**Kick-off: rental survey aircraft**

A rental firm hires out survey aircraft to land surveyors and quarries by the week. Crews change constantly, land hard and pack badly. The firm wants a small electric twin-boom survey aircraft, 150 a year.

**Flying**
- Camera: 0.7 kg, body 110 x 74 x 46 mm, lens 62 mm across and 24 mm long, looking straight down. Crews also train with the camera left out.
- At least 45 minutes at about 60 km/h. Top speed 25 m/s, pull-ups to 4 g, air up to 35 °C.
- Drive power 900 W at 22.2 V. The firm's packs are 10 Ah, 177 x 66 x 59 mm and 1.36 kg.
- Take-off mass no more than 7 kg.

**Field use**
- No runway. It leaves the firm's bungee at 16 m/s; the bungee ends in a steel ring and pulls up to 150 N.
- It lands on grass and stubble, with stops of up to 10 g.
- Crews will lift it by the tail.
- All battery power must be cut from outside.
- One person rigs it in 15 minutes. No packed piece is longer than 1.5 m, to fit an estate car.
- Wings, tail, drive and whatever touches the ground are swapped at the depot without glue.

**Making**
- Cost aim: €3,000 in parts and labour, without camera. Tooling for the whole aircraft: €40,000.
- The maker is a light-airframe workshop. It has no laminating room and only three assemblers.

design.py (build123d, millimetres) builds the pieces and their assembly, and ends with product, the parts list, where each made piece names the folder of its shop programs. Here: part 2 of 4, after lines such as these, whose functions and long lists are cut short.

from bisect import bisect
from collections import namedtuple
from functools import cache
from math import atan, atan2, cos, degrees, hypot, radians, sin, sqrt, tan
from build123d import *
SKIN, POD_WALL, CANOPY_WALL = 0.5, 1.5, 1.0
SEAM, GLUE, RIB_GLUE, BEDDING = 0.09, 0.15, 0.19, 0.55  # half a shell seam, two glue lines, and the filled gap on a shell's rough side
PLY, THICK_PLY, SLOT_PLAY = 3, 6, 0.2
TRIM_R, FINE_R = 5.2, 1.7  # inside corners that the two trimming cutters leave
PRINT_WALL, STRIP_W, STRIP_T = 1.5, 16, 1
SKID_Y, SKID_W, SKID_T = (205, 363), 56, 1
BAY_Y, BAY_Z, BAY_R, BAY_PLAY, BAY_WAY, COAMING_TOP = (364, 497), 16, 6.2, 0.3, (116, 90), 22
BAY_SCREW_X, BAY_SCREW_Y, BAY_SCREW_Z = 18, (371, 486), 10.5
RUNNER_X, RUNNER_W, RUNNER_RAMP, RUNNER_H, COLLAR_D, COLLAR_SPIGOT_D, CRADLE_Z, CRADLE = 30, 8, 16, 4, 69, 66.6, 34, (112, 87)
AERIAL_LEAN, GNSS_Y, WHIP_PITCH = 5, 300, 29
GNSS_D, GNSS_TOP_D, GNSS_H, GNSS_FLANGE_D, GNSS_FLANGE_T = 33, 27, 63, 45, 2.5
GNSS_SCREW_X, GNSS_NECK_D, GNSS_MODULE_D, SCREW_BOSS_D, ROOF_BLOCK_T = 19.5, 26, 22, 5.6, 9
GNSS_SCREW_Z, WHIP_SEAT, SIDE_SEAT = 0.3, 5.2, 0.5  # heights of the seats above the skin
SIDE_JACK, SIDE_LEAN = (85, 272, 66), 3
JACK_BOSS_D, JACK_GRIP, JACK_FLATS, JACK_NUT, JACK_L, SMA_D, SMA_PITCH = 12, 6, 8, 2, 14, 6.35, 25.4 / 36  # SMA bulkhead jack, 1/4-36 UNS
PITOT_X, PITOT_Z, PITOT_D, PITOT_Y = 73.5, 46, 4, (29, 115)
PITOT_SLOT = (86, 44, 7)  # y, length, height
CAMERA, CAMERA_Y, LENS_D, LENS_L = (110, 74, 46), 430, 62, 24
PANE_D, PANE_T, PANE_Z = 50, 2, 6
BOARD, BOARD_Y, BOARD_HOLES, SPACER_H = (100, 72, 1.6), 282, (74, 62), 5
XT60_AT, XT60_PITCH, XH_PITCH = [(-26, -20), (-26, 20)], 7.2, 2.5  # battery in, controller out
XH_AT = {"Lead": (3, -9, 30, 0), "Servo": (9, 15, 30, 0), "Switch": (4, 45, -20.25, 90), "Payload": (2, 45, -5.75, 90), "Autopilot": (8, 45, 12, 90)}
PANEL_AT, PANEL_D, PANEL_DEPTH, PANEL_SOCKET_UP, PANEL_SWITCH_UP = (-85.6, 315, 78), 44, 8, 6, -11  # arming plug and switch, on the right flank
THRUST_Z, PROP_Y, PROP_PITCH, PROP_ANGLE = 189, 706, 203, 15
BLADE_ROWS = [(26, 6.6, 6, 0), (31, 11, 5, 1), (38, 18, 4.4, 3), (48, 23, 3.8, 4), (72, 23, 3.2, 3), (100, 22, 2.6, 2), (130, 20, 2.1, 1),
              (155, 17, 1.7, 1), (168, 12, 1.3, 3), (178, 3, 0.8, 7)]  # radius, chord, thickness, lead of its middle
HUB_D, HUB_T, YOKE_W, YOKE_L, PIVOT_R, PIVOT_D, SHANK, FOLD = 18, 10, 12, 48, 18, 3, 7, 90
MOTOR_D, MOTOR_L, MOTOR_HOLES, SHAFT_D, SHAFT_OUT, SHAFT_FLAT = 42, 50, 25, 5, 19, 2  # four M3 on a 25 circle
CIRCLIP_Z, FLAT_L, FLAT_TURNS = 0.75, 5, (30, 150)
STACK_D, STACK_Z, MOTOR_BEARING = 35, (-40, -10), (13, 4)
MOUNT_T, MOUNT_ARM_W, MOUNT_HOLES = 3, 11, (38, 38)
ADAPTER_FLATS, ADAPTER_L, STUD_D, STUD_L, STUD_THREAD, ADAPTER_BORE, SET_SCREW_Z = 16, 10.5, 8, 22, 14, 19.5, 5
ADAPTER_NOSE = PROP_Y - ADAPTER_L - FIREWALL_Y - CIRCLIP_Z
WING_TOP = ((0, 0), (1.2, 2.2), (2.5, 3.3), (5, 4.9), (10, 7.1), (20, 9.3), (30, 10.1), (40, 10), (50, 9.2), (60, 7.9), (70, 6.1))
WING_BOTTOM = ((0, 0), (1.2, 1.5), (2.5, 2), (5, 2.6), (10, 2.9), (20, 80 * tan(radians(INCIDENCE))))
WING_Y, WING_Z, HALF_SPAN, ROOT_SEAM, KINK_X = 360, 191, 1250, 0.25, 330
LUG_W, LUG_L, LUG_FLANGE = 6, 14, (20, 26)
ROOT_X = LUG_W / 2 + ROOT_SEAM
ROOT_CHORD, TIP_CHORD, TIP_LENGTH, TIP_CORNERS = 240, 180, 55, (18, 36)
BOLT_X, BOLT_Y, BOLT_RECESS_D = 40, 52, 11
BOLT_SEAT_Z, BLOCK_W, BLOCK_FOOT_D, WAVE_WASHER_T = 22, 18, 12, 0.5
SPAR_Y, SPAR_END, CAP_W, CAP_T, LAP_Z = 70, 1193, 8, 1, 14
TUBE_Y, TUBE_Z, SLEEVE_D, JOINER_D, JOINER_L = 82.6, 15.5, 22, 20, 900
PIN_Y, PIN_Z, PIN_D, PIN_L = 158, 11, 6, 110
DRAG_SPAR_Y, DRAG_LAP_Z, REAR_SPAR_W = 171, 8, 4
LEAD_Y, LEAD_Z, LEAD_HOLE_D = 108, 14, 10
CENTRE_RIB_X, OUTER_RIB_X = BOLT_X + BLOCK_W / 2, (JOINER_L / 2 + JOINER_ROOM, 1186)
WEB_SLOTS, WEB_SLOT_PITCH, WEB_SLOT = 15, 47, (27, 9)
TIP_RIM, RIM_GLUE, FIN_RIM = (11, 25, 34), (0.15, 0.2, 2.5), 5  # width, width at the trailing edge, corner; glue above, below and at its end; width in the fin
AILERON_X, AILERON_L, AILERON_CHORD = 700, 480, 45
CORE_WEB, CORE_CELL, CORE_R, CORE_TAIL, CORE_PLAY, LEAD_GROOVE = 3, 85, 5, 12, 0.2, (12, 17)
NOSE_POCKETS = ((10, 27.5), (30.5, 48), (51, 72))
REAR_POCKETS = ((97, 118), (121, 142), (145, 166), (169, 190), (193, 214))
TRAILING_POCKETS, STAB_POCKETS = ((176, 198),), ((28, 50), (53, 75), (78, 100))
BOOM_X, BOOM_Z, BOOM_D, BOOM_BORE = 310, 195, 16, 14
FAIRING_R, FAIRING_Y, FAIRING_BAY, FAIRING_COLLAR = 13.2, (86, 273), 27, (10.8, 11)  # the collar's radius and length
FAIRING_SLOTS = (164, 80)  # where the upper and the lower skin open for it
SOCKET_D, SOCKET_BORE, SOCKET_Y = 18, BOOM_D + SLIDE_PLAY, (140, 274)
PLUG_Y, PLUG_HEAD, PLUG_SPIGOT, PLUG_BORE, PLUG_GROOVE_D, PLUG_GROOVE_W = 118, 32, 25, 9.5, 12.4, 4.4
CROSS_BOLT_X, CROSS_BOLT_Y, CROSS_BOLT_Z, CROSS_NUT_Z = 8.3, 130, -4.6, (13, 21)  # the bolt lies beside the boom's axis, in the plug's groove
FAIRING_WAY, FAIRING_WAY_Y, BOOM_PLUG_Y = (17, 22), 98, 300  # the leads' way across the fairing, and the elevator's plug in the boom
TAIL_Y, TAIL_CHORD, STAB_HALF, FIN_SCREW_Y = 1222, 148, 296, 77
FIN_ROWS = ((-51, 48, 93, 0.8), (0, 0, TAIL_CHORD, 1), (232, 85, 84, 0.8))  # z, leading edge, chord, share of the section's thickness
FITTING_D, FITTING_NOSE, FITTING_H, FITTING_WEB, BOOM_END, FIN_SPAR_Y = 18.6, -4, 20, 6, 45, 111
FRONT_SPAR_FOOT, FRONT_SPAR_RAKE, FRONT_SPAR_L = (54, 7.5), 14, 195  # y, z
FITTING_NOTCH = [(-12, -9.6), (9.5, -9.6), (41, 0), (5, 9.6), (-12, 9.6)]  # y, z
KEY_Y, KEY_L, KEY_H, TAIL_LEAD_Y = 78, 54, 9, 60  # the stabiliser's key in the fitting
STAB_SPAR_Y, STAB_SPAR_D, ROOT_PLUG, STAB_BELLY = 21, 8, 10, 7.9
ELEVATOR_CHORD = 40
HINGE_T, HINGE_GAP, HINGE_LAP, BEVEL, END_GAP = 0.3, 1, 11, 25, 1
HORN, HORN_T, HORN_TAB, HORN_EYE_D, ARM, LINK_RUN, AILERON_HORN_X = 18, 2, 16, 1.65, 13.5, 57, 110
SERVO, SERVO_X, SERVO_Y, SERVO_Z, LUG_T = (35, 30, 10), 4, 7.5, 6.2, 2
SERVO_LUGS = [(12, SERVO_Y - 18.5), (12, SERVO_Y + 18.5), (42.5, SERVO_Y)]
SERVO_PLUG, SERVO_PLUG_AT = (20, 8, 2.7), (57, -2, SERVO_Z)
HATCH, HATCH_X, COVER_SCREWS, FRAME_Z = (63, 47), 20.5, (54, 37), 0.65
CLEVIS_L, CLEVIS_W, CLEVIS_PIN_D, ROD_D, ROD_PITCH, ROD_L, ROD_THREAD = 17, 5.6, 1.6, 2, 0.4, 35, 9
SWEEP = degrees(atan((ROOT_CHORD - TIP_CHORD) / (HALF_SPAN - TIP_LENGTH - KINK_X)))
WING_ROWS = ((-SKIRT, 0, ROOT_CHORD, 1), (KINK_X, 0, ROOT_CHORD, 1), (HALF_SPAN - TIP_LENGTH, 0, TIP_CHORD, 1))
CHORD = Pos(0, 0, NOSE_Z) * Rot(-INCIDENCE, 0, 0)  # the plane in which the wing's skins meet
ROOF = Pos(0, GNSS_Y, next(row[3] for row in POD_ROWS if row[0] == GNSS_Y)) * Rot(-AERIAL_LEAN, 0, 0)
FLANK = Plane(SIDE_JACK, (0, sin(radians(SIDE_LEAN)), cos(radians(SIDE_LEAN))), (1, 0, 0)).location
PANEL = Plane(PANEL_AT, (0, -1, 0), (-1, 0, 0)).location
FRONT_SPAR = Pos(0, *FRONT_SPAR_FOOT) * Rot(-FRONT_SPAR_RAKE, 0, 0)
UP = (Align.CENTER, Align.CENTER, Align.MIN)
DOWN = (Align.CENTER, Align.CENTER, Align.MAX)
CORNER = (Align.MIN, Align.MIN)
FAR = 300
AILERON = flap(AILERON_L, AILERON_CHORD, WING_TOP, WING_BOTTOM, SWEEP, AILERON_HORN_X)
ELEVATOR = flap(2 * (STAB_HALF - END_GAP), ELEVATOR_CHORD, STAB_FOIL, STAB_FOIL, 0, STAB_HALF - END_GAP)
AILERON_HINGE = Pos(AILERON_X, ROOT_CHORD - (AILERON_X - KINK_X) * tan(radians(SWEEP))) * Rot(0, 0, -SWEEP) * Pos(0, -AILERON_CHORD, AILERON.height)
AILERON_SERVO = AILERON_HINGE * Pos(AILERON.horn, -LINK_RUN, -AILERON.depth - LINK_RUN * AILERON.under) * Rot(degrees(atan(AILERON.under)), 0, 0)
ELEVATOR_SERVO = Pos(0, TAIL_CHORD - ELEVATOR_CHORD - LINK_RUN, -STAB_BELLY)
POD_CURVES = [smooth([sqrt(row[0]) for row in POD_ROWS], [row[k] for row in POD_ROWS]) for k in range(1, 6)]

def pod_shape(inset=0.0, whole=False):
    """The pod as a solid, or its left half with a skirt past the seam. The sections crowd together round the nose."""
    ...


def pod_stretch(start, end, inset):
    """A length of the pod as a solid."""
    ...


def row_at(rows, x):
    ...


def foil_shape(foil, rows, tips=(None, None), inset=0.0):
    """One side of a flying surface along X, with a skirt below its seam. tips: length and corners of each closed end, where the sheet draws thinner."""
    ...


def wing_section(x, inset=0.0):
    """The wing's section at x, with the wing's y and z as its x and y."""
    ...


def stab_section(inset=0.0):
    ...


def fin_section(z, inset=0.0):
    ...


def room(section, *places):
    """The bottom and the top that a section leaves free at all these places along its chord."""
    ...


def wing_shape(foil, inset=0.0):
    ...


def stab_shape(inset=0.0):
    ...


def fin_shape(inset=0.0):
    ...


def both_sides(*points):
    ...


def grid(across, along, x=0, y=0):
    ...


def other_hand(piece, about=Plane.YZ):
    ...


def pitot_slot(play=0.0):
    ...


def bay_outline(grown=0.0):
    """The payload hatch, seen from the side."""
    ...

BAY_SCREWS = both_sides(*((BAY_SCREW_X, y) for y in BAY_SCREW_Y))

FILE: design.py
def make_payload_hatch():
    """Comes out downward with the camera on it. Two runners carry the aircraft round the heel, and keep the window between them off the ground."""
    outer, inner, side, hollow = pod_shape(0.0, True), pod_shape(2.0, True), bay_outline(-BAY_PLAY), bay_outline(-BAY_PLAY - PRINT_WALL)
    start, end = BAY_Y[0] + BAY_PLAY, BAY_Y[1] - BAY_PLAY
    heel = [(y, POD_CURVES[1](sqrt(y)) - SKID_T - GLUE) for y in (460, 470, 480, 490, end)]
    with BuildPart() as p:
        extrude(Plane.YZ * side, FAR, both=True)
        add(outer, mode=Mode.INTERSECT)
        with BuildPart(mode=Mode.SUBTRACT):
            extrude(Plane.YZ * hollow, FAR, both=True)
            with Locations((0, CAMERA_Y, PANE_Z)):
                Box(FAR, BAY_WAY[1] - 4, BAY_Z, align=UP)
            split(bisect_by=Plane.XY.offset(PANE_Z))
            add(inner, mode=Mode.INTERSECT)
            with Locations(*both_sides((RUNNER_X, CAMERA_Y, 0))):
                Box(2 * PRINT_WALL, FAR, FAR, mode=Mode.SUBTRACT)
            with Locations(*BAY_SCREWS):
                Cylinder(5, FAR, mode=Mode.SUBTRACT)
        with Locations((0, CAMERA_Y, RUNNER_H)):
            Box(2 * RUNNER_X, FAR, FAR, align=DOWN, mode=Mode.SUBTRACT)
        for x in (RUNNER_X, -RUNNER_X):
            with BuildSketch(Plane.YZ.offset(x)):
                with BuildLine():
                    Spline(*heel, tangents=((1, 0), (2, 1)))
                    Polyline(heel[-1], (end, heel[-1][1] + PLY), (heel[0][0], PANE_Z - 0.5), (start, PANE_Z - 0.5), (start, RUNNER_H / 2), (start + RUNNER_RAMP, heel[0][1]), heel[0])
                make_face()
            extrude(amount=RUNNER_W / 2, both=True)
        with Locations((0, CAMERA_Y, PANE_Z - 0.3)):
            Cylinder(COLLAR_D / 2, CRADLE_Z - PANE_Z + 0.3, align=UP)
            Cylinder(COLLAR_SPIGOT_D / 2, CRADLE_Z + PLY - PANE_Z, align=UP)
        with Locations((0, CAMERA_Y, PANE_Z + PANE_T)):
            Cylinder(LENS_D / 2 + 1, FAR, align=UP, mode=Mode.SUBTRACT)
            CounterBoreHole(PANE_D / 2 - 2, PANE_D / 2 + GLUE, PANE_T)
        with Locations(*(Pos(x, y, 0) * Rot(180, 0, 0) for x, y in BAY_SCREWS)):
            CounterBoreHole(1.7, 3.2, BAY_SCREW_Z)
    return p.part


def make_arming_panel():
    """A cup in the right flank, with a sleeve for the arming plug's socket and a hole for the switch."""
    outer, inner = (PANEL.inverse() * pod_stretch(PANEL_AT[1] - 35, PANEL_AT[1] + 35, inset) for inset in (0, POD_WALL + GLUE))
    sleeve, seat, back = (Pos(0, PANEL_SOCKET_UP) * connector_outline(XT90.wide + 2 * wall, XT90.deep + 2 * wall, XT90.key + wall / 2) for wall in (GLUE + PRINT_WALL, GLUE, -1))
    with BuildPart() as p:
        Cylinder(PANEL_D / 2 + 4, 2 * (PANEL_DEPTH - 2))
        add(inner, mode=Mode.INTERSECT)
        with BuildPart():
            Cylinder(PANEL_D / 2 - GLUE, 2 * (PANEL_DEPTH + PLY))
            add(outer, mode=Mode.INTERSECT)
        Cylinder(PANEL_D / 2 - 2, 2 * PANEL_DEPTH, mode=Mode.SUBTRACT)
        extrude(Pos(0, 0, -PANEL_DEPTH) * sleeve, XT90.high + PRINT_WALL - PANEL_DEPTH, dir=(0, 0, -1))
        extrude(seat, XT90.high, dir=(0, 0, -1), mode=Mode.SUBTRACT)
        extrude(back, FAR, dir=(0, 0, -1), mode=Mode.SUBTRACT)
        with Locations((0, PANEL_SWITCH_UP)):
            Hole(3.15)
    return p.part


def make_window():
    with BuildPart() as p:
        Cylinder(PANE_D / 2, PANE_T, align=UP)
    return p.part


def under_roof(inset):
    return ROOF.inverse() * pod_stretch(GNSS_Y - 30, GNSS_Y + 45, inset)


def jack_pocket():
    """The hole for an aerial jack, and the hexagon that keeps it from turning."""
    with BuildPart() as p:
        with BuildSketch():
            RegularPolygon(JACK_FLATS / 2 + 0.15, 6, major_radius=False)
        extrude(amount=-2 * JACK_GRIP)
        Cylinder(3.3, 2 * JACK_GRIP, align=UP)
    return p.part


def make_roof_block():
    """Bonded across the roof's seam; its bosses come through the skin, for the receiver's screws and the aerial jack."""
    inner, outer, pocket = under_roof(POD_WALL + GLUE), under_roof(-0.1), jack_pocket()
    with BuildPart() as p:
        with BuildSketch(Plane.XY.offset(-ROOF_BLOCK_T)):
            Circle(GNSS_NECK_D / 2 + 4)
            SlotCenterToCenter(2 * GNSS_SCREW_X, 10)
            SlotCenterPoint((0, WHIP_PITCH - 8), (0, WHIP_PITCH), JACK_BOSS_D + 5)
        extrude(amount=2 * ROOF_BLOCK_T)
        add(inner, mode=Mode.INTERSECT)
        with BuildPart():
            with Locations(*both_sides((GNSS_SCREW_X, 0, -ROOF_BLOCK_T))):
                Cylinder(SCREW_BOSS_D / 2 - 0.1, 2 * ROOF_BLOCK_T, align=UP)
            add(outer, mode=Mode.INTERSECT)
        with Locations((0, WHIP_PITCH, WHIP_SEAT)):
            Cylinder(JACK_BOSS_D / 2 - 0.1, JACK_GRIP, align=DOWN)
        add(Pos(0, WHIP_PITCH, WHIP_SEAT - JACK_GRIP) * pocket, mode=Mode.SUBTRACT)
        Cylinder(GNSS_NECK_D / 2 + 0.25, FAR, mode=Mode.SUBTRACT)
        with Locations(*both_sides((GNSS_SCREW_X, 0))):
            Cylinder(0.9, FAR, mode=Mode.SUBTRACT)
    return p.part


def make_gnss_housing():
    flange_top, roof, wall = under_roof(-0.1 - GNSS_FLANGE_T), under_roof(-0.1), 1.5
    with BuildPart() as p:
        Cylinder(GNSS_FLANGE_D / 2, 2 * ROOF_BLOCK_T)
        add(flange_top, mode=Mode.INTERSECT)
        with Locations((0, 0, -ROOF_BLOCK_T / 2)):
            Cone(GNSS_D / 2, GNSS_TOP_D / 2, GNSS_H + ROOF_BLOCK_T / 2, align=UP)
        fillet(p.edges().filter_by(GeomType.CIRCLE).sort_by(Axis.Z)[-1], 2)
        add(roof, mode=Mode.SUBTRACT)
        Cylinder(GNSS_NECK_D / 2, 2 * ROOF_BLOCK_T)
        with BuildSketch(Plane.XZ):
            r = GNSS_MODULE_D / 2 + GLUE
            Polygon((0, -ROOF_BLOCK_T), (r, -ROOF_BLOCK_T), (r, 4), (GNSS_D / 2 - wall - 0.6, 8), (GNSS_TOP_D / 2 - wall, GNSS_H - wall), (0, GNSS_H - wall), align=None)
        revolve(axis=Axis.Z, mode=Mode.SUBTRACT)
        with Locations(*both_sides((GNSS_SCREW_X, 0, ROOF_BLOCK_T))):
            CounterBoreHole(1.25, 2.3, ROOF_BLOCK_T - GNSS_SCREW_Z)
    return p.part


def make_jack_seat():
    inner, pocket = FLANK.inverse() * pod_stretch(SIDE_JACK[1] - 20, SIDE_JACK[1] + 20, POD_WALL + BEDDING), jack_pocket()
    with BuildPart() as p:
        with Locations((0, 0, SIDE_SEAT)):
            Cylinder(JACK_BOSS_D - 2, JACK_GRIP + JACK_NUT, align=DOWN)
        add(inner, mode=Mode.INTERSECT)
        with Locations((0, 0, SIDE_SEAT)):
            Cylinder(JACK_BOSS_D / 2 - 0.1, JACK_GRIP, align=DOWN)
        add(Pos(0, 0, SIDE_SEAT - JACK_GRIP) * pocket, mode=Mode.SUBTRACT)
    return p.part


def make_pitot_mount():
    """Its plug fills the slot in the skin, and the tube leaves through it."""
    y, length, height = PITOT_SLOT
    inner, outer = (pod_stretch(y - length, y + length, inset) for inset in (POD_WALL + BEDDING, 0))
    plug, back = pitot_slot(2 * 0.1), Plane.YZ.offset(PITOT_X - 10)
    with BuildPart() as p:
        with BuildSketch(back):
            with Locations((y, PITOT_Z)):
                SlotOverall(length + 4, height + 6)
        extrude(amount=20)
        add(inner, mode=Mode.INTERSECT)
        with BuildPart():
            extrude(back * plug, 20)
            add(outer, mode=Mode.INTERSECT)
        with Locations((PITOT_X, y, PITOT_Z)):
            Cylinder(PITOT_D / 2 + 0.1, FAR, rotation=(90, 0, 0), mode=Mode.SUBTRACT)
    return p.part


# ---- Propeller drive: z along the shaft

def make_cross_mount():
    """The vents in the motor's base lie between its arms."""
    with BuildPart() as p:
        with BuildSketch():
            Circle(MOTOR_HOLES / 2 - 2.5)
            for turn in (45, -45):
                SlotCenterToCenter(hypot(*MOUNT_HOLES), MOUNT_ARM_W, rotation=turn)
            Circle(SHAFT_D, mode=Mode.SUBTRACT)
            with Locations(*grid(*MOUNT_HOLES)):
                Circle(1.7, mode=Mode.SUBTRACT)
        extrude(amount=MOUNT_T)
        with Locations((0, 0, MOUNT_T)):
            with PolarLocations(MOTOR_HOLES / 2, 4, start_angle=45):
                CounterSinkHole(1.7, 3.4, counter_sink_angle=90)
    return p.part


def make_prop_adapter():
    """A 16 spanner holds its hexagon. Its nose puts the thrust on the motor's circlip, and its set screws sit in the shaft's closed flats."""
    with BuildPart() as p:
        with BuildSketch():
            RegularPolygon(ADAPTER_FLATS / 2, 6, major_radius=False)
        extrude(amount=ADAPTER_L)
        with Locations((0, 0, -ADAPTER_NOSE)):
            Cylinder(STUD_D / 2, ADAPTER_NOSE + ADAPTER_L + STUD_L, align=UP)
        chamfer(p.edges().filter_by(GeomType.CIRCLE).sort_by(Axis.Z)[-1], 1)
        with Locations(Pos(0, 0, -ADAPTER_NOSE) * Rot(180, 0, 0)):
            CounterSinkHole(SHAFT_D / 2 + 0.01, SHAFT_D / 2 + 0.4, ADAPTER_BORE, 90)
        with Locations(*(Rot(0, 0, turn) * Pos(0, 0, SET_SCREW_Z) * Rot(0, 90, 0) for turn in FLAT_TURNS)):
            Cylinder(2, ADAPTER_FLATS, align=UP, mode=Mode.SUBTRACT)
    return p.part


def make_power_board():
    pins = [(x + way * XT60_PITCH / 2, y) for x, y in XT60_AT for way in (1, -1)]
    with BuildPart() as p:
        with BuildSketch():
            RectangleRounded(*BOARD[:2], 3)
            with Locations(*grid(*BOARD_HOLES)):
                Circle(1.6, mode=Mode.SUBTRACT)
            with Locations(*pins):
                Circle(2.25, mode=Mode.SUBTRACT)
            for poles, x, y, turn in XH_AT.values():
                with Locations(Pos(x, y) * Rot(0, 0, turn)):
                    with GridLocations(XH_PITCH, 0, poles, 1):
                        Circle(0.48, mode=Mode.SUBTRACT)
        extrude(amount=BOARD[2])
    return p.part


# ---- Wing. Skins lie on their seam; a rib lies with the wing's y and z as its x and y

@cache
def skin_blank(outer, inner, start, end, chord):
    """A skin as it is formed, bulging upward from its seam."""
    with BuildPart() as p:
        add(outer)
        add(inner, mode=Mode.SUBTRACT)
        with Locations((start, chord, SEAM)):
            Box(end - start, 2 * FAR, FAR, align=(Align.MIN, Align.MAX, Align.MIN), mode=Mode.INTERSECT)
    return p.part


def wing_blank(foil):
    return skin_blank(wing_shape(foil), wing_shape(foil, SKIN), ROOT_SEAM, HALF_SPAN + 1, FAR)


def flat(place):
    """A place as it is seen from above."""
    return Pos(place.position.X, place.position.Y) * Rot(0, 0, degrees(atan2(Plane(place).x_dir.Y, Plane(place).x_dir.X)))


def hatch(servo, hand):
    with BuildSketch() as s:
        with Locations(flat(servo) * Pos(hand * HATCH_X, SERVO_Y)):
            RectangleRounded(HATCH[0] + 0.6, HATCH[1] + 0.6, 3.3)
    return s.sketch


def wing_openings(upper):
    """What is routed from a left skin."""
    seen = lambda x, y, z: flat(CHORD.inverse() * Pos(x, y, z))
    servo = hatch(AILERON_SERVO, -1)
    with BuildSketch() as s:
        with Locations(flat(AILERON_HINGE) * Pos(-END_GAP, -HINGE_GAP / 2)):
            RectangleRounded(AILERON_L + 2 * END_GAP, 2 * AILERON_CHORD, FINE_R, align=CORNER)
        with Locations(seen(BOOM_X, FAIRING_SLOTS[not upper] + ROOT_CHORD / 2, upper * TUBE_Z)):
            SlotOverall(ROOT_CHORD, FAIRING_BAY, rotation=90)
        with Locations(seen(BOLT_X, BOLT_Y, upper * 2 * TUBE_Z)):
            Circle(BOLT_RECESS_D / 2 if upper else BLOCK_FOOT_D / 2 + 0.2)
        if not upper:
            add(servo)
            with Locations(seen(0, (LEAD_Y + PIN_Y) / 2, 0)):
                RectangleRounded(2 * ROOT_X, PIN_Y - LEAD_Y + LUG_L + 4, FINE_R)
    return s.sketch


def routed(blank, openings):
    with BuildPart() as p:
        add(blank)
        extrude(Pos(0, 0, -1) * openings, FAR / 4, dir=(0, 0, 1), mode=Mode.SUBTRACT)
    return p.part


@cache
def make_upper_skin_left():
    return routed(wing_blank(WING_TOP), wing_openings(True))


@cache
def make_lower_skin_left():
    return other_hand(routed(wing_blank(WING_BOTTOM), wing_openings(False)), Plane.XY)


def make_upper_skin_right():
    return other_hand(make_upper_skin_left())


def make_lower_skin_right():
    return other_hand(make_lower_skin_left())


@cache
def spar_rows():
    """x, and the outer faces of the lower and the upper cap."""
    return [(x, *room(wing_section(x, SKIN + RIB_GLUE), SPAR_Y - CAP_W / 2, SPAR_Y + CAP_W / 2)) for x in (ROOT_X, KINK_X, SPAR_END)]


BOOM_RIB_X = (BOOM_X - FAIRING_BAY / 2 - PLY, BOOM_X + FAIRING_BAY / 2)
RIB_X = (ROOT_X, CENTRE_RIB_X, *BOOM_RIB_X, OUTER_RIB_X[-1])


def make_spar_web():
    rows = spar_rows()
    with BuildPart() as p:
        with BuildSketch():
            Polygon(*((x, low + CAP_T) for x, low, _ in rows), *((x, high - CAP_T) for x, _, high in rows[::-1]), align=None)
            with Locations(*((x - SLOT_PLAY / 2, LAP_Z) for x in RIB_X)):
                Rectangle(PLY + SLOT_PLAY, FAR, align=CORNER, mode=Mode.SUBTRACT)
            with Locations(((sum(OUTER_RIB_X) + PLY) / 2, LAP_Z + 1)):
                with GridLocations(WEB_SLOT_PITCH, 0, WEB_SLOTS, 1):
                    SlotOverall(*WEB_SLOT, mode=Mode.SUBTRACT)
        extrude(amount=PLY)
    return p.part


def spar_cap(line):
    with BuildPart() as p:
        with BuildSketch():
            Polygon(*line, *((x, z + CAP_T) for x, z in line[::-1]), align=None)
        extrude(amount=CAP_W / 2, both=True)
    return p.part


def make_upper_cap():
    return spar_cap([(x, high - CAP_T) for x, _, high in spar_rows()])


def make_lower_cap():
    return spar_cap([(x, low) for x, low, _ in spar_rows()])


def rib_outline(x):
    """What all ribs share: the half lap on the web, notches for the caps, the way for the leads, and a hole in the nose."""
    section, (_, low, high) = wing_section(x + PLY, SKIN + RIB_GLUE), row_at(spar_rows(), x + PLY)
    bottom, top = room(section, 26)
    with BuildSketch() as s:
        add(section)
        with Locations((SPAR_Y, LAP_Z)):
            Rectangle(PLY + SLOT_PLAY, FAR, align=(Align.CENTER, Align.MAX), mode=Mode.SUBTRACT)
        with Locations((SPAR_Y, low + CAP_T + 0.05 - FAR / 2), (SPAR_Y, high - CAP_T - 0.05 + FAR / 2)):
            Rectangle(CAP_W + SLOT_PLAY, FAR, mode=Mode.SUBTRACT)
        with Locations((LEAD_Y, min(LEAD_Z, sum(room(section, LEAD_Y)) / 2))):
            Circle(LEAD_HOLE_D / 2, mode=Mode.SUBTRACT)
        with Locations((29, (bottom + top) / 2)):
            SlotCenterToCenter(12, round(top - bottom - 11), mode=Mode.SUBTRACT)
    return s.sketch


def inner_rib(x, pin, lap):
    """The sleeve's hole opens into the half lap, so that the sleeve is bonded to the web."""
    outline = rib_outline(x)
    with BuildPart() as p:
        with BuildSketch():
            add(outline)
            with Locations((TUBE_Y, TUBE_Z)):
                Circle(SLEEVE_D / 2 + 0.1, mode=Mode.SUBTRACT)
            with Locations((SPAR_Y, LAP_Z)):
                Rectangle(TUBE_Y - SPAR_Y, 6, align=(Align.MIN, Align.MAX), mode=Mode.SUBTRACT)
            with Locations(((LEAD_Y + PIN_Y) / 2 + 1, LEAD_Z - 1)):
                SlotCenterToCenter(16, 13, mode=Mode.SUBTRACT)
            if pin:
                with Locations((PIN_Y, PIN_Z)):
                    Circle(PIN_D / 2 + 0.1, mode=Mode.SUBTRACT)
            if lap:
                with Locations((DRAG_SPAR_Y, DRAG_LAP_Z)):
                    Rectangle(PLY + SLOT_PLAY, FAR, align=(Align.CENTER, Align.MAX), mode=Mode.SUBTRACT)
        extrude(amount=PLY)
    return p.part


def make_root_rib():
    return inner_rib(ROOT_X, pin=True, lap=False)


def make_centre_rib():
    return inner_rib(CENTRE_RIB_X, pin=True, lap=True)


def make_boom_rib():
    return inner_rib(BOOM_RIB_X[0], pin=False, lap=False)


REAR_CORE_Y = REAR_POCKETS[0][0] - CORE_WEB


def rear_spar_y(x):
    """The rear spar's front face."""
    return row_at(WING_ROWS, x)[2] - (AILERON_CHORD + HINGE_GAP / 2 + REAR_SPAR_W) / cos(radians(SWEEP))


def make_outer_rib(number):
    """The first closes the joiner's sleeve, between web and core; the second ends the cores at the tip."""
    x = OUTER_RIB_X[number - 1]
    outline, start, end = rib_outline(x), *((SPAR_Y + PLY / 2 + SLOT_PLAY / 2, REAR_CORE_Y - CORE_PLAY) if number == 1 else (0, rear_spar_y(x + PLY) - CORE_PLAY))
    with BuildPart() as p:
        with BuildSketch():
            add(outline)
            with Locations(((start + end) / 2, 0)):
                Rectangle(end - start, FAR, mode=Mode.INTERSECT)
        extrude(amount=PLY)
    return p.part


def seam_rim(top, bottom, plan):
    """What the room between two skins leaves of a plan."""
    halves = []
    for side in (top, bottom):
        with BuildPart() as half:
            extrude(plan, FAR, dir=(0, 0, 1))
            add(side, mode=Mode.INTERSECT)
        halves.append(half.part)
    with BuildPart() as p:
        add(halves[0])
        mirror(halves[1], about=Plane.XY)
    return p.part


@cache
def make_tip_rim_left():
    """Backs the seam round the wing's tip, which touches the ground at each landing."""
    (wide, trailing, corner), start = TIP_RIM, OUTER_RIB_X[-1] + PLY + GLUE
    rows = (row_at(WING_ROWS, WING_ROWS[-1][0] - 40), WING_ROWS[-1])
    top, bottom = (foil_shape(foil, rows, (None, (TIP_LENGTH - RIM_GLUE[2], *TIP_CORNERS)), SKIN + glue) for foil, glue in zip((WING_TOP, WING_BOTTOM), RIM_GLUE))
    with BuildSketch() as s:
        with Locations((start, 0)):
            Rectangle(FAR, TIP_CHORD - CORE_TAIL, align=CORNER)
        with Locations((HALF_SPAN - wide, wide)):
            RectangleRounded(FAR, TIP_CHORD - wide - trailing, corner, align=(Align.MAX, Align.MIN), mode=Mode.SUBTRACT)
    return seam_rim(top, bottom, s.sketch)


def make_tip_rim_right():
    return other_hand(make_tip_rim_left())


def make_drag_spar():
    bottom, top = room(wing_section(ROOT_X, SKIN + RIB_GLUE), DRAG_SPAR_Y - PLY / 2, DRAG_SPAR_Y + PLY / 2)
    with BuildPart() as p:
        with BuildSketch():
            with Locations((ROOT_X + PLY, bottom)):
                Rectangle(BOOM_RIB_X[0] - ROOT_X - PLY, top - bottom, align=CORNER)
            with Locations((CENTRE_RIB_X - SLOT_PLAY / 2, DRAG_LAP_Z)):
                Rectangle(PLY + SLOT_PLAY, FAR, align=CORNER, mode=Mode.SUBTRACT)
        extrude(amount=PLY)
    return p.part


def make_bolt_block():
    """Bonded to web, rib and skins; its foot goes through the lower skin and bears on the wing plate."""
    section, (_, low, high) = wing_section(ROOT_X, SKIN + RIB_GLUE), spar_rows()[0]
    with BuildPart() as p:
        with BuildSketch(Plane.YZ):
            add(section)
            with Locations((BOLT_Y - BLOCK_W / 2, 0)):
                Rectangle(SPAR_Y - PLY / 2 - BOLT_Y + BLOCK_W / 2, FAR, align=CORNER, mode=Mode.INTERSECT)
            with Locations((SPAR_Y, low), (SPAR_Y, high)):
                Rectangle(CAP_W + 0.6, 2 * CAP_T + 0.6, mode=Mode.SUBTRACT)
        extrude(amount=BLOCK_W / 2, both=True)
        with Locations((0, BOLT_Y, 0)):
            Cylinder(BLOCK_FOOT_D / 2, LAP_Z, align=UP)
        with Locations((0, BOLT_Y, 2 * BOLT_SEAT_Z)):
            CounterBoreHole(2.75, BOLT_RECESS_D / 2, BOLT_SEAT_Z, FAR)
    return p.part


def make_boom_fairing():
    """Sits between the boom ribs and hooks round the sleeve; it fills the slots in both skins and carries the socket."""
    inner, outer, half, axis = wing_section(BOOM_X, SKIN + RIB_GLUE), wing_section(BOOM_X), FAIRING_BAY / 2 - GLUE, BOOM_Z - WING_Z
    (nose, tail), (collar, shoulder), along = FAIRING_Y, (FAIRING_COLLAR[0], FAIRING_Y[1] - FAIRING_COLLAR[1]), Pos(0, 0, axis) * Rot(-90, 0, 0)
    with BuildPart() as p:
        with BuildSketch(Plane.YZ):
            add(inner)
            Rectangle(2 * (SPAR_Y + CAP_W / 2 + 2), FAR, mode=Mode.SUBTRACT)
        extrude(amount=half, both=True)
        for start, height in zip(FAIRING_SLOTS, (FAR, 1.2)):
            with BuildPart():
                extrude(Plane.YZ * outer, FAIRING_BAY, both=True)
                with BuildSketch(Plane.XY.offset(-1)):
                    with Locations((0, start + 0.3 + ROOT_CHORD / 2)):
                        SlotOverall(ROOT_CHORD, 2 * half, rotation=90)
                extrude(amount=height + 1, mode=Mode.INTERSECT)
        with BuildSketch(Plane.XY.offset(axis)):
            with BuildLine():
                Polyline((0, tail), (0, nose), (axis - 1, nose))
                Spline((axis - 1, nose), (FAIRING_R, CROSS_BOLT_Y - 6), tangents=((1, 2), (0, 1)))
                Line((FAIRING_R, CROSS_BOLT_Y - 6), (FAIRING_R, shoulder - 3))
                TangentArc((FAIRING_R, shoulder - 3), (collar, shoulder), tangent=(0, 1))
                Polyline((collar, shoulder), (collar, tail - 0.5), (collar - 0.5, tail), (0, tail))
            make_face()
        revolve(axis=Axis((0, 0, axis), (0, 1, 0)))
        with Locations((CROSS_BOLT_X, CROSS_BOLT_Y, CROSS_BOLT_Z)):
            Cylinder(4.9, axis - CROSS_BOLT_Z, align=UP)
            Cylinder(4.7, FAIRING_R, align=DOWN, mode=Mode.SUBTRACT)
        with Locations(along * Pos(0, 0, tail)):
            CounterSinkHole(SOCKET_D / 2 + 0.08, SOCKET_D / 2 + 0.4, tail - SOCKET_Y[0], 90)
            Hole(SOCKET_BORE / 2 + 0.1, tail - PLUG_Y)
            Hole(PLUG_BORE / 2 + 1, tail - LEAD_Y + 4)
        with Locations(along * Pos(0, 0, SOCKET_Y[0] + 20)):
            Cylinder(FAIRING_R - PRINT_WALL, shoulder - SOCKET_Y[0] - 32, align=UP, mode=Mode.SUBTRACT)
        with BuildSketch(Plane.YZ):
            with Locations((TUBE_Y, TUBE_Z)):
                Circle(SLEEVE_D / 2 + 0.1)
            with Locations((FAIRING_WAY_Y, LEAD_Z - 1)):
                RectangleRounded(*FAIRING_WAY, 3, align=(Align.MIN, Align.CENTER))
        extrude(amount=FAIRING_BAY, both=True, mode=Mode.SUBTRACT)
        with Locations((CROSS_BOLT_X, CROSS_BOLT_Y, CROSS_NUT_Z[1])):
            Cylinder(3, FAR, align=UP, mode=Mode.SUBTRACT)
            CounterBoreHole(2.15, 2.5, CROSS_NUT_Z[1] - CROSS_NUT_Z[0])
    return p.part


def make_boom_socket():
    length = SOCKET_Y[1] - SOCKET_Y[0]
    with BuildPart() as p:
        Cylinder(SOCKET_D / 2, length, align=UP)
        with Locations((0, 0, length)):
            CounterSinkHole(SOCKET_BORE / 2, SOCKET_BORE / 2 + 0.4, counter_sink_angle=90)
    return p.part


def make_boom_plug():
    """The bolt lies in its groove, at any angle of the boom, and stays out of the bore that takes the elevator's lead and plug."""
    with BuildPart() as p:
        Cylinder(BOOM_D / 2, PLUG_HEAD, align=UP)
        Cylinder(BOOM_BORE / 2 - 0.05, PLUG_HEAD + PLUG_SPIGOT, align=UP)
        ends = p.edges().filter_by(GeomType.CIRCLE).sort_by(Axis.Z)
        chamfer([ends[0], ends[-1]], 0.5)
        with BuildSketch(Plane.XZ):
            with Locations((PLUG_GROOVE_D / 2, CROSS_BOLT_Y - PLUG_Y)):
                Rectangle(BOOM_D, PLUG_GROOVE_W, align=(Align.MIN, Align.CENTER))
        revolve(axis=Axis.Z, mode=Mode.SUBTRACT)
        with Locations(Rot(180, 0, 0)):
            CounterSinkHole(PLUG_BORE / 2, PLUG_BORE / 2 + 1, counter_sink_angle=90)
    return p.part


# ---- Control surfaces: x along the hinge, y aft of it

def flap_top(f):
    """The plane of the hinge strip, on which the top skin lies."""
    return Rot(-degrees(atan(f.over)), 0, 0)


def flap_corners(f):
    """y and z of the spar's upper corners, of the bevel's foot, and of the edge where the skins meet."""
    on_top = lambda y, z: tuple((flap_top(f) * Pos(0, y, z)).position)[1:]
    foot = (HINGE_GAP / 2 + (f.depth - SKIN) * tan(radians(BEVEL)), SKIN - f.depth + 0.2)
    return on_top(HINGE_GAP / 2, -HINGE_T / 2), on_top(HINGE_LAP, -HINGE_T / 2), foot, on_top(f.chord * hypot(1, f.over), HINGE_T / 2)


def flap_heights(f, y):
    """The room between its skins at y."""
    _, _, foot, edge = flap_corners(f)
    return foot[1] + (edge[1] - foot[1]) * (y - foot[0]) / (edge[0] - foot[0]), edge[1] + f.over * (edge[0] - y)


def flap_bottom(f):
    _, _, foot, edge = flap_corners(f)
    return Pos(0, *foot) * Rot(degrees(atan2(edge[1] - foot[1], edge[0] - foot[0])), 0, 0)


def make_hinge_strip(f):
    with BuildPart() as p:
        Box(f.length, HINGE_LAP + REAR_SPAR_W + HINGE_GAP / 2, HINGE_T, align=(Align.MIN,) * 3)
    return p.part


def make_flap_top_skin(f):
    with BuildPart() as p:
        Box(f.length, f.chord * hypot(1, f.over) - HINGE_GAP / 2, SKIN, align=(Align.MIN,) * 3)
    return p.part


def make_flap_bottom_skin(f):
    _, back, foot, edge = flap_corners(f)
    with BuildPart() as p:
        with BuildSketch():
            Rectangle(f.length, hypot(edge[0] - foot[0], edge[1] - foot[1]), align=CORNER)
            with Locations((f.horn, back[0] - foot[0] - 0.3)):
                Rectangle(HORN_T + SLOT_PLAY, HORN_TAB + 0.9, align=(Align.CENTER, Align.MIN), mode=Mode.SUBTRACT)
        extrude(amount=SKIN)
    return p.part


def flap_spar_section(f):
    front, back, foot, _ = flap_corners(f)
    return [front, foot, (back[0], flap_heights(f, back[0])[0]), back]


def rear_spar_section(f):
    """The strip in the fixed surface, just ahead of the hinge."""
    places = (-HINGE_GAP / 2 - REAR_SPAR_W, -HINGE_GAP / 2)
    return [*((y, f.under * y - f.depth + SKIN + GLUE) for y in places), *((y, -f.over * y - HINGE_T / 2 * hypot(1, f.over)) for y in places[::-1])]


def strip(section, length):
    with BuildPart() as p:
        with BuildSketch(Plane.YZ):
            Polygon(*section, align=None)
        extrude(amount=length)
    return p.part


def make_flap_spar(f):
    return strip(flap_spar_section(f), f.length)


REAR_SPAR_X = (-10, AILERON_L + 14)  # along the aileron's hinge


def make_rear_spar():
    return strip(rear_spar_section(AILERON), REAR_SPAR_X[1] - REAR_SPAR_X[0])


def make_stab_rear_spar():
    return strip(rear_spar_section(ELEVATOR), 2 * STAB_HALF)


def flap_wedge(f, length):
    start = flap_corners(f)[1][0]
    (low, high), (end_low, end_high) = flap_heights(f, start), flap_heights(f, start + length)
    return [(start, low), (start + length, end_low), (start + length, end_high), (start + 0.2, high - 0.2 * f.over), (start + 0.2, high - 2 * HINGE_T), (start, high - 2 * HINGE_T)]


def make_flap_rib(f):
    with BuildPart() as p:
        with BuildSketch():
            Polygon(*flap_wedge(f, f.chord - HINGE_LAP - 8), align=None)
        extrude(amount=PLY)
    return p.part


def make_horn(f):
    """Its tab is bonded between two ribs; its eye hangs straight below the hinge."""
    tab, eye = flap_wedge(f, HORN_TAB), 3
    start, end = tab[0][0] - 3, tab[1][0] + 3
    shoulder = [(y, flap_heights(f, y)[0] - SKIN - 0.05) for y in (end, start)]
    with BuildPart() as p:
        with BuildSketch():
            with BuildLine():
                CenterArc((0, -HORN), eye, 0, 360)
                Polyline((end, shoulder[0][1] - 1), *shoulder)
            make_hull()
            Polygon(*((y, z - 2 * SKIN) for y, z in tab[:2]), *tab[2:], align=None)
            with Locations((0, -HORN)):
                Circle(HORN_EYE_D / 2, mode=Mode.SUBTRACT)
        extrude(amount=HORN_T)
    return p.part


def make_bay_rib():
    """Closes the wing at each end of the aileron."""
    f, places = AILERON, (-HINGE_GAP / 2, AILERON_CHORD - 10)
    with BuildPart() as p:
        with BuildSketch():
            Polygon(*((y, f.under * y - f.depth + SKIN + GLUE) for y in places), *((y, -f.over * y + HINGE_T / 2 - GLUE) for y in places[::-1]), align=None)
        extrude(amount=PLY)
    return p.part


# ---- Servo bays: z = 0 is the outside of the lower skin, the arm swings in x = 0

def make_servo_frame():
    case_end, lug_top = SERVO_X + SERVO[0], SERVO_Z + LUG_T / 2
    with BuildPart() as p:
        with BuildSketch(Plane.XY.offset(FRAME_Z)):
            with Locations((HATCH_X, SERVO_Y)):
                RectangleRounded(HATCH[0] + 8, HATCH[1] + 8, 6)
        extrude(amount=1.5)
        with BuildSketch(Plane.XY.offset(FRAME_Z)):
            with Locations(*SERVO_LUGS):
                RectangleRounded(9.6, 9.6, 2)
        extrude(amount=lug_top + 5 - FRAME_Z)
        with Locations(*((x, y, FRAME_Z) for x, y in grid(*COVER_SCREWS, HATCH_X, SERVO_Y))):
            Cylinder(2.7, 7, align=UP)
        with Locations(*((x, y, 0) for x, y in SERVO_LUGS)):
            Box(6.8, 6.8, lug_top, align=UP, mode=Mode.SUBTRACT)
        with BuildSketch():
            with Locations((case_end + 0.3, SERVO_Y)):
                Rectangle(case_end + 3, SERVO[1] + 0.6, align=(Align.MAX, Align.CENTER))
            with Locations((0, SERVO_Y)):
                RectangleRounded(6, SERVO[1] + 5, 1)
            with Locations(*SERVO_LUGS, *grid(*COVER_SCREWS, HATCH_X, SERVO_Y)):
                Circle(0.9)
        extrude(amount=FAR, mode=Mode.SUBTRACT)
    return p.part

def make_servo_cover():
    with BuildPart() as p:
        with BuildSketch():
            with Locations((HATCH_X, SERVO_Y)):
                RectangleRounded(*HATCH, 3)
            SlotOverall(20, HORN_T + 2, rotation=90, mode=Mode.SUBTRACT)
            with Locations(*grid(*COVER_SCREWS, HATCH_X, SERVO_Y)):
                Circle(1.25, mode=Mode.SUBTRACT)
        extrude(amount=SKIN)
    return p.part


def make_pushrod():
    with BuildPart() as p:
        Cylinder(ROD_D / 2, ROD_L, align=UP)
        chamfer(p.edges().filter_by(GeomType.CIRCLE), 0.2)
    return p.part


# ---- Tail. A fin skin lies with its span along x

def stab_blank():
    return skin_blank(stab_shape(), stab_shape(SKIN), GLUE - STAB_HALF, STAB_HALF - GLUE, TAIL_CHORD - ELEVATOR_CHORD - HINGE_GAP / 2)


def make_stab_upper_skin():
    return stab_blank()


def make_stab_lower_skin():
    return other_hand(routed(stab_blank(), hatch(ELEVATOR_SERVO, 1)), Plane.XY)


STAB_RIB_END = TAIL_CHORD - ELEVATOR_CHORD - HINGE_GAP / 2 - REAR_SPAR_W


def lead_way():
    """The elevator lead's way out of the boom and into the stabiliser, seen from the side."""
    with BuildSketch() as s:
        with Locations((TAIL_LEAD_Y, 0)):
            SlotOverall(13, 5.5)
    return s.sketch


def make_stab_root():
    """Plugs the stabiliser's end and fairs it to the fin, whose middle is x = 0; its key bears on the fitting's web."""
    outer, inner, fin, way, face = stab_section(), stab_section(SKIN + GLUE), fin_section(0, -0.25), lead_way(), STAB_HALF - BOOM_X
    with BuildPart() as p:
        extrude(Plane.YZ * outer, -face, dir=(-1, 0, 0))
        extrude(Pos(0, 0, -FAR / 2) * Rot(0, 0, 90) * fin, FAR, dir=(0, 0, 1), mode=Mode.SUBTRACT)
        with Locations((0, BOOM_END, 0)):
            Cylinder(FITTING_D / 2 + 0.25, FAR, rotation=(90, 0, 0), align=UP, mode=Mode.SUBTRACT)
        with BuildSketch(Plane.YZ.offset(face)):
            add(inner)
            Rectangle(2 * STAB_RIB_END, FAR, mode=Mode.INTERSECT)
        extrude(amount=ROOT_PLUG, dir=(-1, 0, 0))
        with BuildSketch(Plane.YZ.offset(face)):
            with Locations((KEY_Y, 0)):
                SlotOverall(KEY_L, KEY_H)
        extrude(amount=-face - FITTING_WEB / 2)
        chamfer(p.faces().sort_by_distance((0, KEY_Y, 0))[0].edges(), 0.5)
        with BuildSketch(Plane.YZ.offset(face - ROOT_PLUG)):
            with Locations((STAB_SPAR_Y, 0)):
                Circle(STAB_SPAR_D / 2 + 0.1)
            with Locations(((STAB_SPAR_Y + STAB_RIB_END) / 2 + 2, 0)):
                SlotOverall(STAB_RIB_END - STAB_SPAR_Y - 12, 10)
        extrude(amount=ROOT_PLUG, mode=Mode.SUBTRACT)
        extrude(Plane.YZ * way, FAR, dir=(-1, 0, 0), mode=Mode.SUBTRACT)
        with Locations(Pos(-FITTING_WEB / 2, FIN_SCREW_Y, 0) * Rot(0, 90, 0)):
            Hole(2)
    return p.part


def fin_blank():
    return skin_blank(fin_shape(), fin_shape(SKIN), -FAR, FAR, FAR)


def fin_openings(inner):
    with BuildSketch() as s:
        Polygon(*((z, y) for y, z in FITTING_NOTCH[::-1]), align=None)
        fillet(s.vertices().sort_by(Axis.Y)[-1], FINE_R)
        if inner:
            with Locations((0, KEY_Y)):
                SlotOverall(KEY_L + 1, KEY_H + 1, rotation=90)
        else:
            with Locations((0, FIN_SCREW_Y)):
                Circle(3.25)
    return s.sketch


@cache
def make_left_fin_inner_skin():
    return routed(fin_blank(), fin_openings(True))


@cache
def make_right_fin_outer_skin():
    return routed(fin_blank(), fin_openings(False))


def make_right_fin_inner_skin():
    return other_hand(make_left_fin_inner_skin(), Plane.XY)


def make_left_fin_outer_skin():
    return other_hand(make_right_fin_outer_skin(), Plane.XY)


def fin_rim(*corners):
    inside = fin_shape(SKIN + RIB_GLUE)
    with BuildSketch() as s:
        Polygon(*corners, align=None)
    return seam_rim(inside, inside, s.sketch)


def make_fin_edge():
    """Backs the seam along the fin's leading edge."""
    low, high = (row_at(FIN_ROWS, z)[:2] for z in (FITTING_H / 2 + GLUE, FIN_ROWS[-1][0] - 2))
    return fin_rim((low[0], 0), (high[0], 0), (high[0], high[1] + FIN_RIM), (low[0], low[1] + FIN_RIM))


def make_fin_shoe():
    """Backs the seam round the fin's lower tip, which touches the ground in a flare."""
    (low, low_lead), (high, high_lead) = (row_at(FIN_ROWS, z)[:2] for z in (FIN_ROWS[0][0] + 4 - GLUE, -FITTING_H / 2 - GLUE))
    end = FIN_ROWS[0][1] + FIN_ROWS[0][2] - CORE_TAIL
    return fin_rim((-FAR, 0), (high, 0), (high, high_lead + 1.5 * FIN_RIM), (low, low_lead + 1.5 * FIN_RIM), (low, end), (-FAR, end))


def make_fin_spar():
    heights = (FIN_ROWS[0][0] + 4, 0, *(FIN_ROWS[-1][0] * k / 4 - 4 for k in range(1, 5)))
    side = [(room(fin_section(z, SKIN + GLUE), FIN_SPAR_Y, FIN_SPAR_Y + PLY)[1], z) for z in heights]
    with BuildPart() as p:
        with BuildSketch():
            Polygon(*side, *((-x, z) for x, z in side[::-1]), align=None)
        extrude(amount=PLY)
    return p.part


def make_fin_front_spar():
    """Stands in the tail fitting and leans back to the rear spar, at the fin's thickest."""
    half = lambda p: room(fin_section(p.Z, SKIN + GLUE), p.Y)[1]
    side = [(min(half((FRONT_SPAR * Pos(0, face, along)).position) for face in (0, PLY)), along) for along in (FRONT_SPAR_L * k / 4 for k in range(5))]
    with BuildPart() as p:
        with BuildSketch():
            Polygon(*side, *((-x, along) for x, along in side[::-1]), align=None)
        extrude(amount=PLY)
    return p.part


def make_tail_fitting():
    """Lies inside the fin: the boom is bonded into its nose, and the stabiliser is keyed and screwed to its web."""
    sections, way = [Pos(0, 0, z) * Rot(0, 0, 90) * fin_section(z, SKIN + GLUE) for z in (-FITTING_H / 2, 0, FITTING_H / 2)], lead_way()
    with BuildPart() as p:
        loft(sections, ruled=True)
        with Locations((0, FIN_SPAR_Y, 0)):
            Box(FAR, FIN_SPAR_Y - 12, FAR, align=(Align.CENTER, Align.MAX, Align.CENTER), mode=Mode.INTERSECT)
        with BuildPart() as nose:
            with Locations((0, BOOM_END - 5, 0)):
                Cylinder(FITTING_D / 2, BOOM_END - 5 - FITTING_NOSE, rotation=(90, 0, 0), align=UP)
            chamfer(nose.edges().filter_by(GeomType.CIRCLE).sort_by(Axis.Y)[0], 0.4)
        with Locations(Pos(0, FITTING_NOSE, 0) * Rot(90, 0, 0)):
            CounterBoreHole(5, BOOM_D / 2 + 0.08, BOOM_END - FITTING_NOSE, TAIL_LEAD_Y + 5 - FITTING_NOSE)
        for hand in (1, -1):
            with BuildSketch(Plane.YZ.offset(hand * FITTING_WEB / 2)):
                with Locations((KEY_Y, 0)):
                    SlotOverall(KEY_L + 0.6, KEY_H + 0.6)
            extrude(amount=hand * FITTING_D, mode=Mode.SUBTRACT)
        extrude(Plane.YZ * way, FITTING_D, both=True, mode=Mode.SUBTRACT)
        with Locations(FRONT_SPAR * Pos(0, PLY / 2, 0)):
            Box(FAR, PLY + SLOT_PLAY, FITTING_H, align=UP, mode=Mode.SUBTRACT)
        with Locations((0, FIN_SCREW_Y, 0)):
            Cylinder(1.7, FAR, rotation=(0, 90, 0), mode=Mode.SUBTRACT)
    return p.part


# ---- Foam cores. Each lies on its underside, with x along the span from its inner end; pockets and recesses are x, y, x, y

Core = namedtuple("Core", "place length sections plan pockets recesses")  # recesses are cut from below, and end with their depth


def core(start, end, section, front, back, rows, recesses=()):
    """back: the corners of its rear edge, from the inner end outward."""
    length, sections = end - start, [section(x) for x in (start, end)]
    lows = [face.bounding_box().min.Y for face in sections]
    cells = round(length / CORE_CELL)
    pitch, rear = (length - CORE_WEB) / cells, [(x - start, y) for x, y in back]
    spans = [(CORE_WEB + k * pitch, (k + 1) * pitch) for k in range(cells)]
    pockets = [(x0, y0, x1, y1 if y1 > back[0][1] + CORE_R else min(y1, int(row_at(rear, x1)[1]) - CORE_WEB)) for y0, y1 in rows for x0, x1 in spans]
    return Core(Pos(start, 0, lows[0]) * Rot(0, -degrees(atan2(lows[1] - lows[0], length)), 0), length, [Pos(0, -low) * face for face, low in zip(sections, lows)],
                [(0, front), (length, front), *rear[::-1]], [pocket for pocket in pockets if pocket[3] - pocket[1] > 2 * CORE_R],
                [(x0 - start, y0, x1 - start, y1, depth) for x0, y0, x1, y1, depth in recesses])


def groove(start, end, y, wide, depth):
    return start - 2 * CORE_R, y - wide / 2, end + 2 * CORE_R, y + wide / 2, depth


def servo_recess(servo, hand):
    """Room for a servo's frame and plug."""
    corners = [(servo * Pos(hand * x, SERVO_Y + y)).position for x in (HATCH_X - HATCH[0] / 2 - 6, SERVO_PLUG_AT[0] + SERVO_PLUG[0] + 18) for y in (-HATCH[1] / 2 - 6, HATCH[1] / 2 + 6)]
    (x0, *_, x1), (y0, *_, y1) = sorted(round(p.X) for p in corners), sorted(round(p.Y) for p in corners)
    return x0, y0, x1, y1, SERVO_Z + LUG_T / 2 + 5.5


@cache
def cores():
    wing, inner, outer = (lambda x: wing_section(x, SKIN + RIB_GLUE)), (CENTRE_RIB_X + PLY + CORE_PLAY, BOOM_RIB_X[0] - CORE_PLAY), (KINK_X, OUTER_RIB_X[-1] - CORE_PLAY)
    behind_pin, stab = (PIN_L / 2 + 2, inner[1]), (ROOT_PLUG + CORE_PLAY - STAB_HALF, STAB_HALF - ROOT_PLUG - CORE_PLAY)
    level = lambda span, y: [(x, y) for x in span]
    nose, notch, bay = SPAR_Y - CAP_W / 2 - CORE_PLAY, AILERON_X + REAR_SPAR_X[0] - 2 * CORE_R, servo_recess(CHORD * AILERON_SERVO, -1)
    stepped = [*((x, row_at(WING_ROWS, x)[2] - CORE_TAIL - 1) for x in (KINK_X, notch)), *((x, rear_spar_y(x) - 2 * CORE_PLAY) for x in (notch, outer[1]))]
    return {"Inner nose core": core(*inner, wing, 0, level(inner, nose), NOSE_POCKETS),
            "Inner rear core": core(*behind_pin, wing, REAR_CORE_Y, level(behind_pin, DRAG_SPAR_Y - PLY / 2 - CORE_PLAY), REAR_POCKETS[:3], [groove(*behind_pin, LEAD_Y, *LEAD_GROOVE)]),
            "Trailing core": core(*inner, wing, DRAG_SPAR_Y + PLY / 2 + CORE_PLAY, level(inner, ROOT_CHORD - CORE_TAIL - 1), TRAILING_POCKETS),
            "Outer nose core": core(*outer, wing, 0, level(outer, nose), NOSE_POCKETS),
            "Outer rear core": core(*outer, wing, REAR_CORE_Y, stepped, REAR_POCKETS, [groove(KINK_X, bay[0] + CORE_R, LEAD_Y, *LEAD_GROOVE), bay]),
            "Stab core": core(*stab, lambda x: stab_section(SKIN + GLUE), 0, level(stab, STAB_RIB_END - CORE_PLAY), STAB_POCKETS,
                              [groove(*stab, STAB_SPAR_Y, STAB_SPAR_D + CORE_PLAY, STAB_BELLY - SKIN + STAB_SPAR_D / 2), servo_recess(ELEVATOR_SERVO, 1),
                               groove(HATCH[0], stab[1], TAIL_LEAD_Y, LEAD_GROOVE[0], STAB_BELLY + 3)])}


@cache
def make_core(name):
    c = cores()[name]
    with BuildPart() as p:
        loft([Plane.YZ.offset(x) * section for x, section in zip((0, c.length), c.sections)], ruled=True)
        with BuildSketch(Plane.XY.offset(-1)) as s:
            Polygon(*c.plan, align=None)
            if len(c.plan) > 4:
                fillet(s.vertices().sort_by_distance((*c.plan[3], -1))[0], CORE_R)
            for x0, y0, x1, y1 in c.pockets:
                with Locations((x0, y0)):
                    RectangleRounded(x1 - x0, y1 - y0, CORE_R, align=CORNER, mode=Mode.SUBTRACT)
        extrude(amount=FAR, mode=Mode.INTERSECT)
        for x0, y0, x1, y1, depth in c.recesses:
            with BuildSketch(Plane.XY.offset(-1)):
                with Locations((x0, y0)):
                    RectangleRounded(x1 - x0, y1 - y0, min(CORE_R, (y1 - y0) / 2 - 1), align=CORNER)
            extrude(amount=depth + 1, mode=Mode.SUBTRACT)
    return p.part


# ---- Bought parts

@cache
def make_tube(d, bore, length):
    """Also rods, washers, spacers, pins and magnets."""
    with BuildPart() as p:
        Cylinder(d / 2, length, align=UP)
        if bore:
            Cylinder(bore / 2, length, align=UP, mode=Mode.SUBTRACT)
    return p.part


SCREW_HEADS = {("cap", 3): (5.5, 3, 2.5), ("cap", 5): (8.5, 5, 4), ("button", 3): (5.7, 1.65, 2), ("button", 4): (7.6, 2.2, 2.5), ("pan", 2.2): (4.2, 1.8, 1.4)}


@cache
def make_screw(kind, d, length):
    across, high, key = SCREW_HEADS[kind, d]
    with BuildPart() as p:
        Cylinder(across / 2, high, align=UP)
        fillet(p.edges().sort_by(Axis.Z)[-1], high * (0.1 if kind == "cap" else 0.7))
        Cylinder(d / 2, length, align=DOWN)
        with BuildSketch(Plane.XY.offset(high)):
            RegularPolygon(key / 2, 6, major_radius=False)
        extrude(amount=-0.55 * high, mode=Mode.SUBTRACT)
    return p.part


def make_motor_screw():
    with BuildPart() as p:
        Cone(1.5, 3.36, 1.86, align=DOWN)
        Cylinder(1.5, 8, align=DOWN)
        with BuildSketch():
            RegularPolygon(1, 6, major_radius=False)
        extrude(amount=-1.3, mode=Mode.SUBTRACT)
    return p.part


def make_set_screw():
    with BuildPart() as p:
        Cylinder(2, 6, align=DOWN)
        with BuildSketch():
            RegularPolygon(1, 6, major_radius=False)
        extrude(amount=-2.3, mode=Mode.SUBTRACT)
    return p.part


@cache
def make_insert(d, length):
    with BuildPart() as p:
        Cylinder((d + 1) / 2, length, align=DOWN)
        Hole(d / 2)
    return p.part


def make_incidence_pin():
    with BuildPart() as p:
        Cylinder(PIN_D / 2, PIN_L, align=UP)
        chamfer(p.edges().filter_by(GeomType.CIRCLE), 1)
    return p.part


@cache
def make_nut(d, flats, hex_high, high):
    with BuildPart() as p:
        with BuildSketch():
            RegularPolygon(flats / 2, 6, major_radius=False)
        extrude(amount=hex_high)
        Cylinder(0.47 * flats, high, align=UP)
        Cylinder(d / 2, high, align=UP, mode=Mode.SUBTRACT)
    return p.part


BLIND_NUT_L, BLIND_FLANGE = 5.5, 1


def make_blind_nut(d, barrel, flange):
    with BuildPart() as p:
        Cylinder(flange / 2, BLIND_FLANGE, align=DOWN)
        Cylinder(barrel / 2, BLIND_NUT_L, align=UP)
        Cylinder(d / 2, FAR, mode=Mode.SUBTRACT)
    return p.part


def make_motor_stator():
    """Base, bearing tube and twelve wound teeth."""
    bearing, wide = MOTOR_BEARING
    with BuildPart() as p:
        Cylinder(MOTOR_D / 2, 7, align=DOWN)
        chamfer(p.edges().sort_by(Axis.Z)[-1], 2)
        with PolarLocations(MOTOR_HOLES / 2 + 2, 4, start_angle=45):
            Cylinder(3.5, 7, align=DOWN, mode=Mode.SUBTRACT)
        Cylinder(bearing / 2 + 1.5, -STACK_Z[0], align=DOWN)
        with BuildSketch(Plane.XY.offset(STACK_Z[0])):
            Circle(STACK_D / 2)
            Circle(STACK_D / 2 - 1.2, mode=Mode.SUBTRACT)
            with PolarLocations(STACK_D / 2, 12, start_angle=15):
                Rectangle(4, 1.6, mode=Mode.SUBTRACT)
            with PolarLocations(STACK_D / 2 - 4.8, 12):
                Rectangle(8, 4)
            Circle(STACK_D / 2 - 8)
        extrude(amount=STACK_Z[1] - STACK_Z[0])
        with PolarLocations(MOTOR_HOLES / 2, 4):
            Hole(1.5, 7)
        for place in (Pos(), Pos(0, 0, STACK_Z[0]) * Rot(180, 0, 0)):
            with Locations(place):
                CounterBoreHole(bearing / 2 - 1.5, bearing / 2, wide)
    return p.part


def make_motor_rotor():
    """Bell with fourteen magnets, shaft with two closed flats, and the circlip that takes the thrust."""
    with BuildPart() as p:
        with Locations((0, 0, -MOTOR_L)):
            Cylinder(MOTOR_D / 2, MOTOR_L - 8, align=UP)
        chamfer(p.edges().sort_by(Axis.Z)[0], 2.5)
        with Locations((0, 0, 5 - MOTOR_L)):
            Cylinder(MOTOR_D / 2 - 1.3, MOTOR_L, align=UP, mode=Mode.SUBTRACT)
        with Locations((0, 0, STACK_Z[0])):
            with PolarLocations(STACK_D / 2 + 1.5, 14):
                Box(2.2, 6, STACK_Z[1] - STACK_Z[0], align=UP)
        with Locations((0, 0, -MOTOR_L)):
            with PolarLocations(MOTOR_HOLES / 2 - 1, 6):
                Cylinder(4.2, 5, align=UP, mode=Mode.SUBTRACT)
            Cylinder(SHAFT_D / 2 - 0.02, MOTOR_L + SHAFT_OUT, align=UP)
            Cylinder(SHAFT_D / 2 + 1.2, MOTOR_L + STACK_Z[0] - 0.05, align=UP)
        with Locations((0, 0, 0.05)):
            Cylinder(SHAFT_D / 2 + 1.2, CIRCLIP_Z - 0.05, align=UP)
        with Locations(*(Rot(0, 0, turn) * Pos(SHAFT_FLAT, 0, CIRCLIP_Z + ADAPTER_NOSE + SET_SCREW_Z) for turn in FLAT_TURNS)):
            Box(SHAFT_D, SHAFT_D, FLAT_L, align=(Align.MIN, Align.CENTER, Align.CENTER), mode=Mode.SUBTRACT)
    return p.part


def make_propeller():
    """The yoke with its two pivots. An open blade lies on the floor of its slot, and a folded one on the slot's end."""
    with BuildPart() as p:
        Box(YOKE_L, YOKE_W, HUB_T)
        chamfer(p.edges().filter_by(Axis.Y).group_by(Axis.Z)[-1], 2.5)
        Cylinder(HUB_D / 2, HUB_T)
        with PolarLocations(PIVOT_R - SHANK / 2, 2):
            with Locations((0, 0, -SHANK / 2)):
                Box(YOKE_L, SHANK + 0.1, HUB_T, align=(Align.MIN, Align.CENTER, Align.MIN), mode=Mode.SUBTRACT)
        with PolarLocations(PIVOT_R, 2):
            Cylinder(PIVOT_D / 2, YOKE_W + 1, rotation=(90, 0, 0))
        with Locations(Pos(0, 0, -HUB_T / 2) * Rot(180, 0, 0)):
            CounterSinkHole(STUD_D / 2 + 0.03, STUD_D / 2 + 0.6, counter_sink_angle=90)
    return p.part


def make_propeller_blade():
    """It turns anticlockwise as seen from the nut, so that the drive tightens the nut; when the motor is braked, the air folds it aft."""
    with BuildPart() as p:
        for radius, chord, thick, lead in BLADE_ROWS:
            twist = min(degrees(atan(PROP_PITCH / radians(360) / radius)), 38)
            with BuildSketch(Plane.YZ.offset(radius)):
                with Locations((lead, 0)):
                    Ellipse(chord / 2, thick / 2, rotation=-twist)
        loft()
        with BuildSketch(Plane.XZ):
            with Locations((PIVOT_R, 0)):
                Circle(SHANK / 2)
                Rectangle(BLADE_ROWS[0][0] + 0.5 - PIVOT_R, SHANK, align=(Align.MIN, Align.CENTER))
                Circle(PIVOT_D / 2 + 0.03, mode=Mode.SUBTRACT)
        extrude(amount=SHANK / 2, both=True)
    return p.part


def make_servo_case():
    with BuildPart() as p:
        with Locations((SERVO_X, SERVO_Y, SERVO_Z)):
            Box(*SERVO, align=(Align.MIN, Align.CENTER, Align.CENTER))
        fillet(p.edges().filter_by(Axis.X), 1.5)
        with Locations(*((x, y, SERVO_Z) for x, y in SERVO_LUGS)):
            Box(6.2, 6.2, LUG_T)
        with Locations((SERVO_LUGS[0][0], SERVO_Y, SERVO_Z)):
            Box(6.2, SERVO[1] + 2, LUG_T)
        with Locations((SERVO_X + SERVO[0], SERVO_Y, SERVO_Z)):
            Box(2, 6.2, LUG_T)
        with Locations(*SERVO_LUGS):
            Cylinder(1.2, FAR, mode=Mode.SUBTRACT)
        with Locations(Pos(SERVO_X, 0, SERVO_Z) * Rot(0, -90, 0)):
            Hole(2.55, 6)
    return p.part


def make_servo_arm():
    """The output shaft with its arm, which points down."""
    with BuildPart() as p:
        with BuildSketch(Plane.YZ):
            Circle(3.5)
            Polygon((-3.2, 0), (-2.1, -ARM), (2.1, -ARM), (3.2, 0), align=None)
            with Locations((0, -ARM)):
                Circle(2.1)
                Circle(CLEVIS_PIN_D / 2 + 0.04, mode=Mode.SUBTRACT)
        extrude(amount=HORN_T / 2, both=True)
        with Locations(Rot(0, 90, 0)):
            Cylinder(3.5, SERVO_X - 0.1, align=UP)
            Cylinder(2.5, SERVO_X + 5.9, align=UP)
            Cylinder(1.9, HORN_T, align=DOWN)
    return p.part
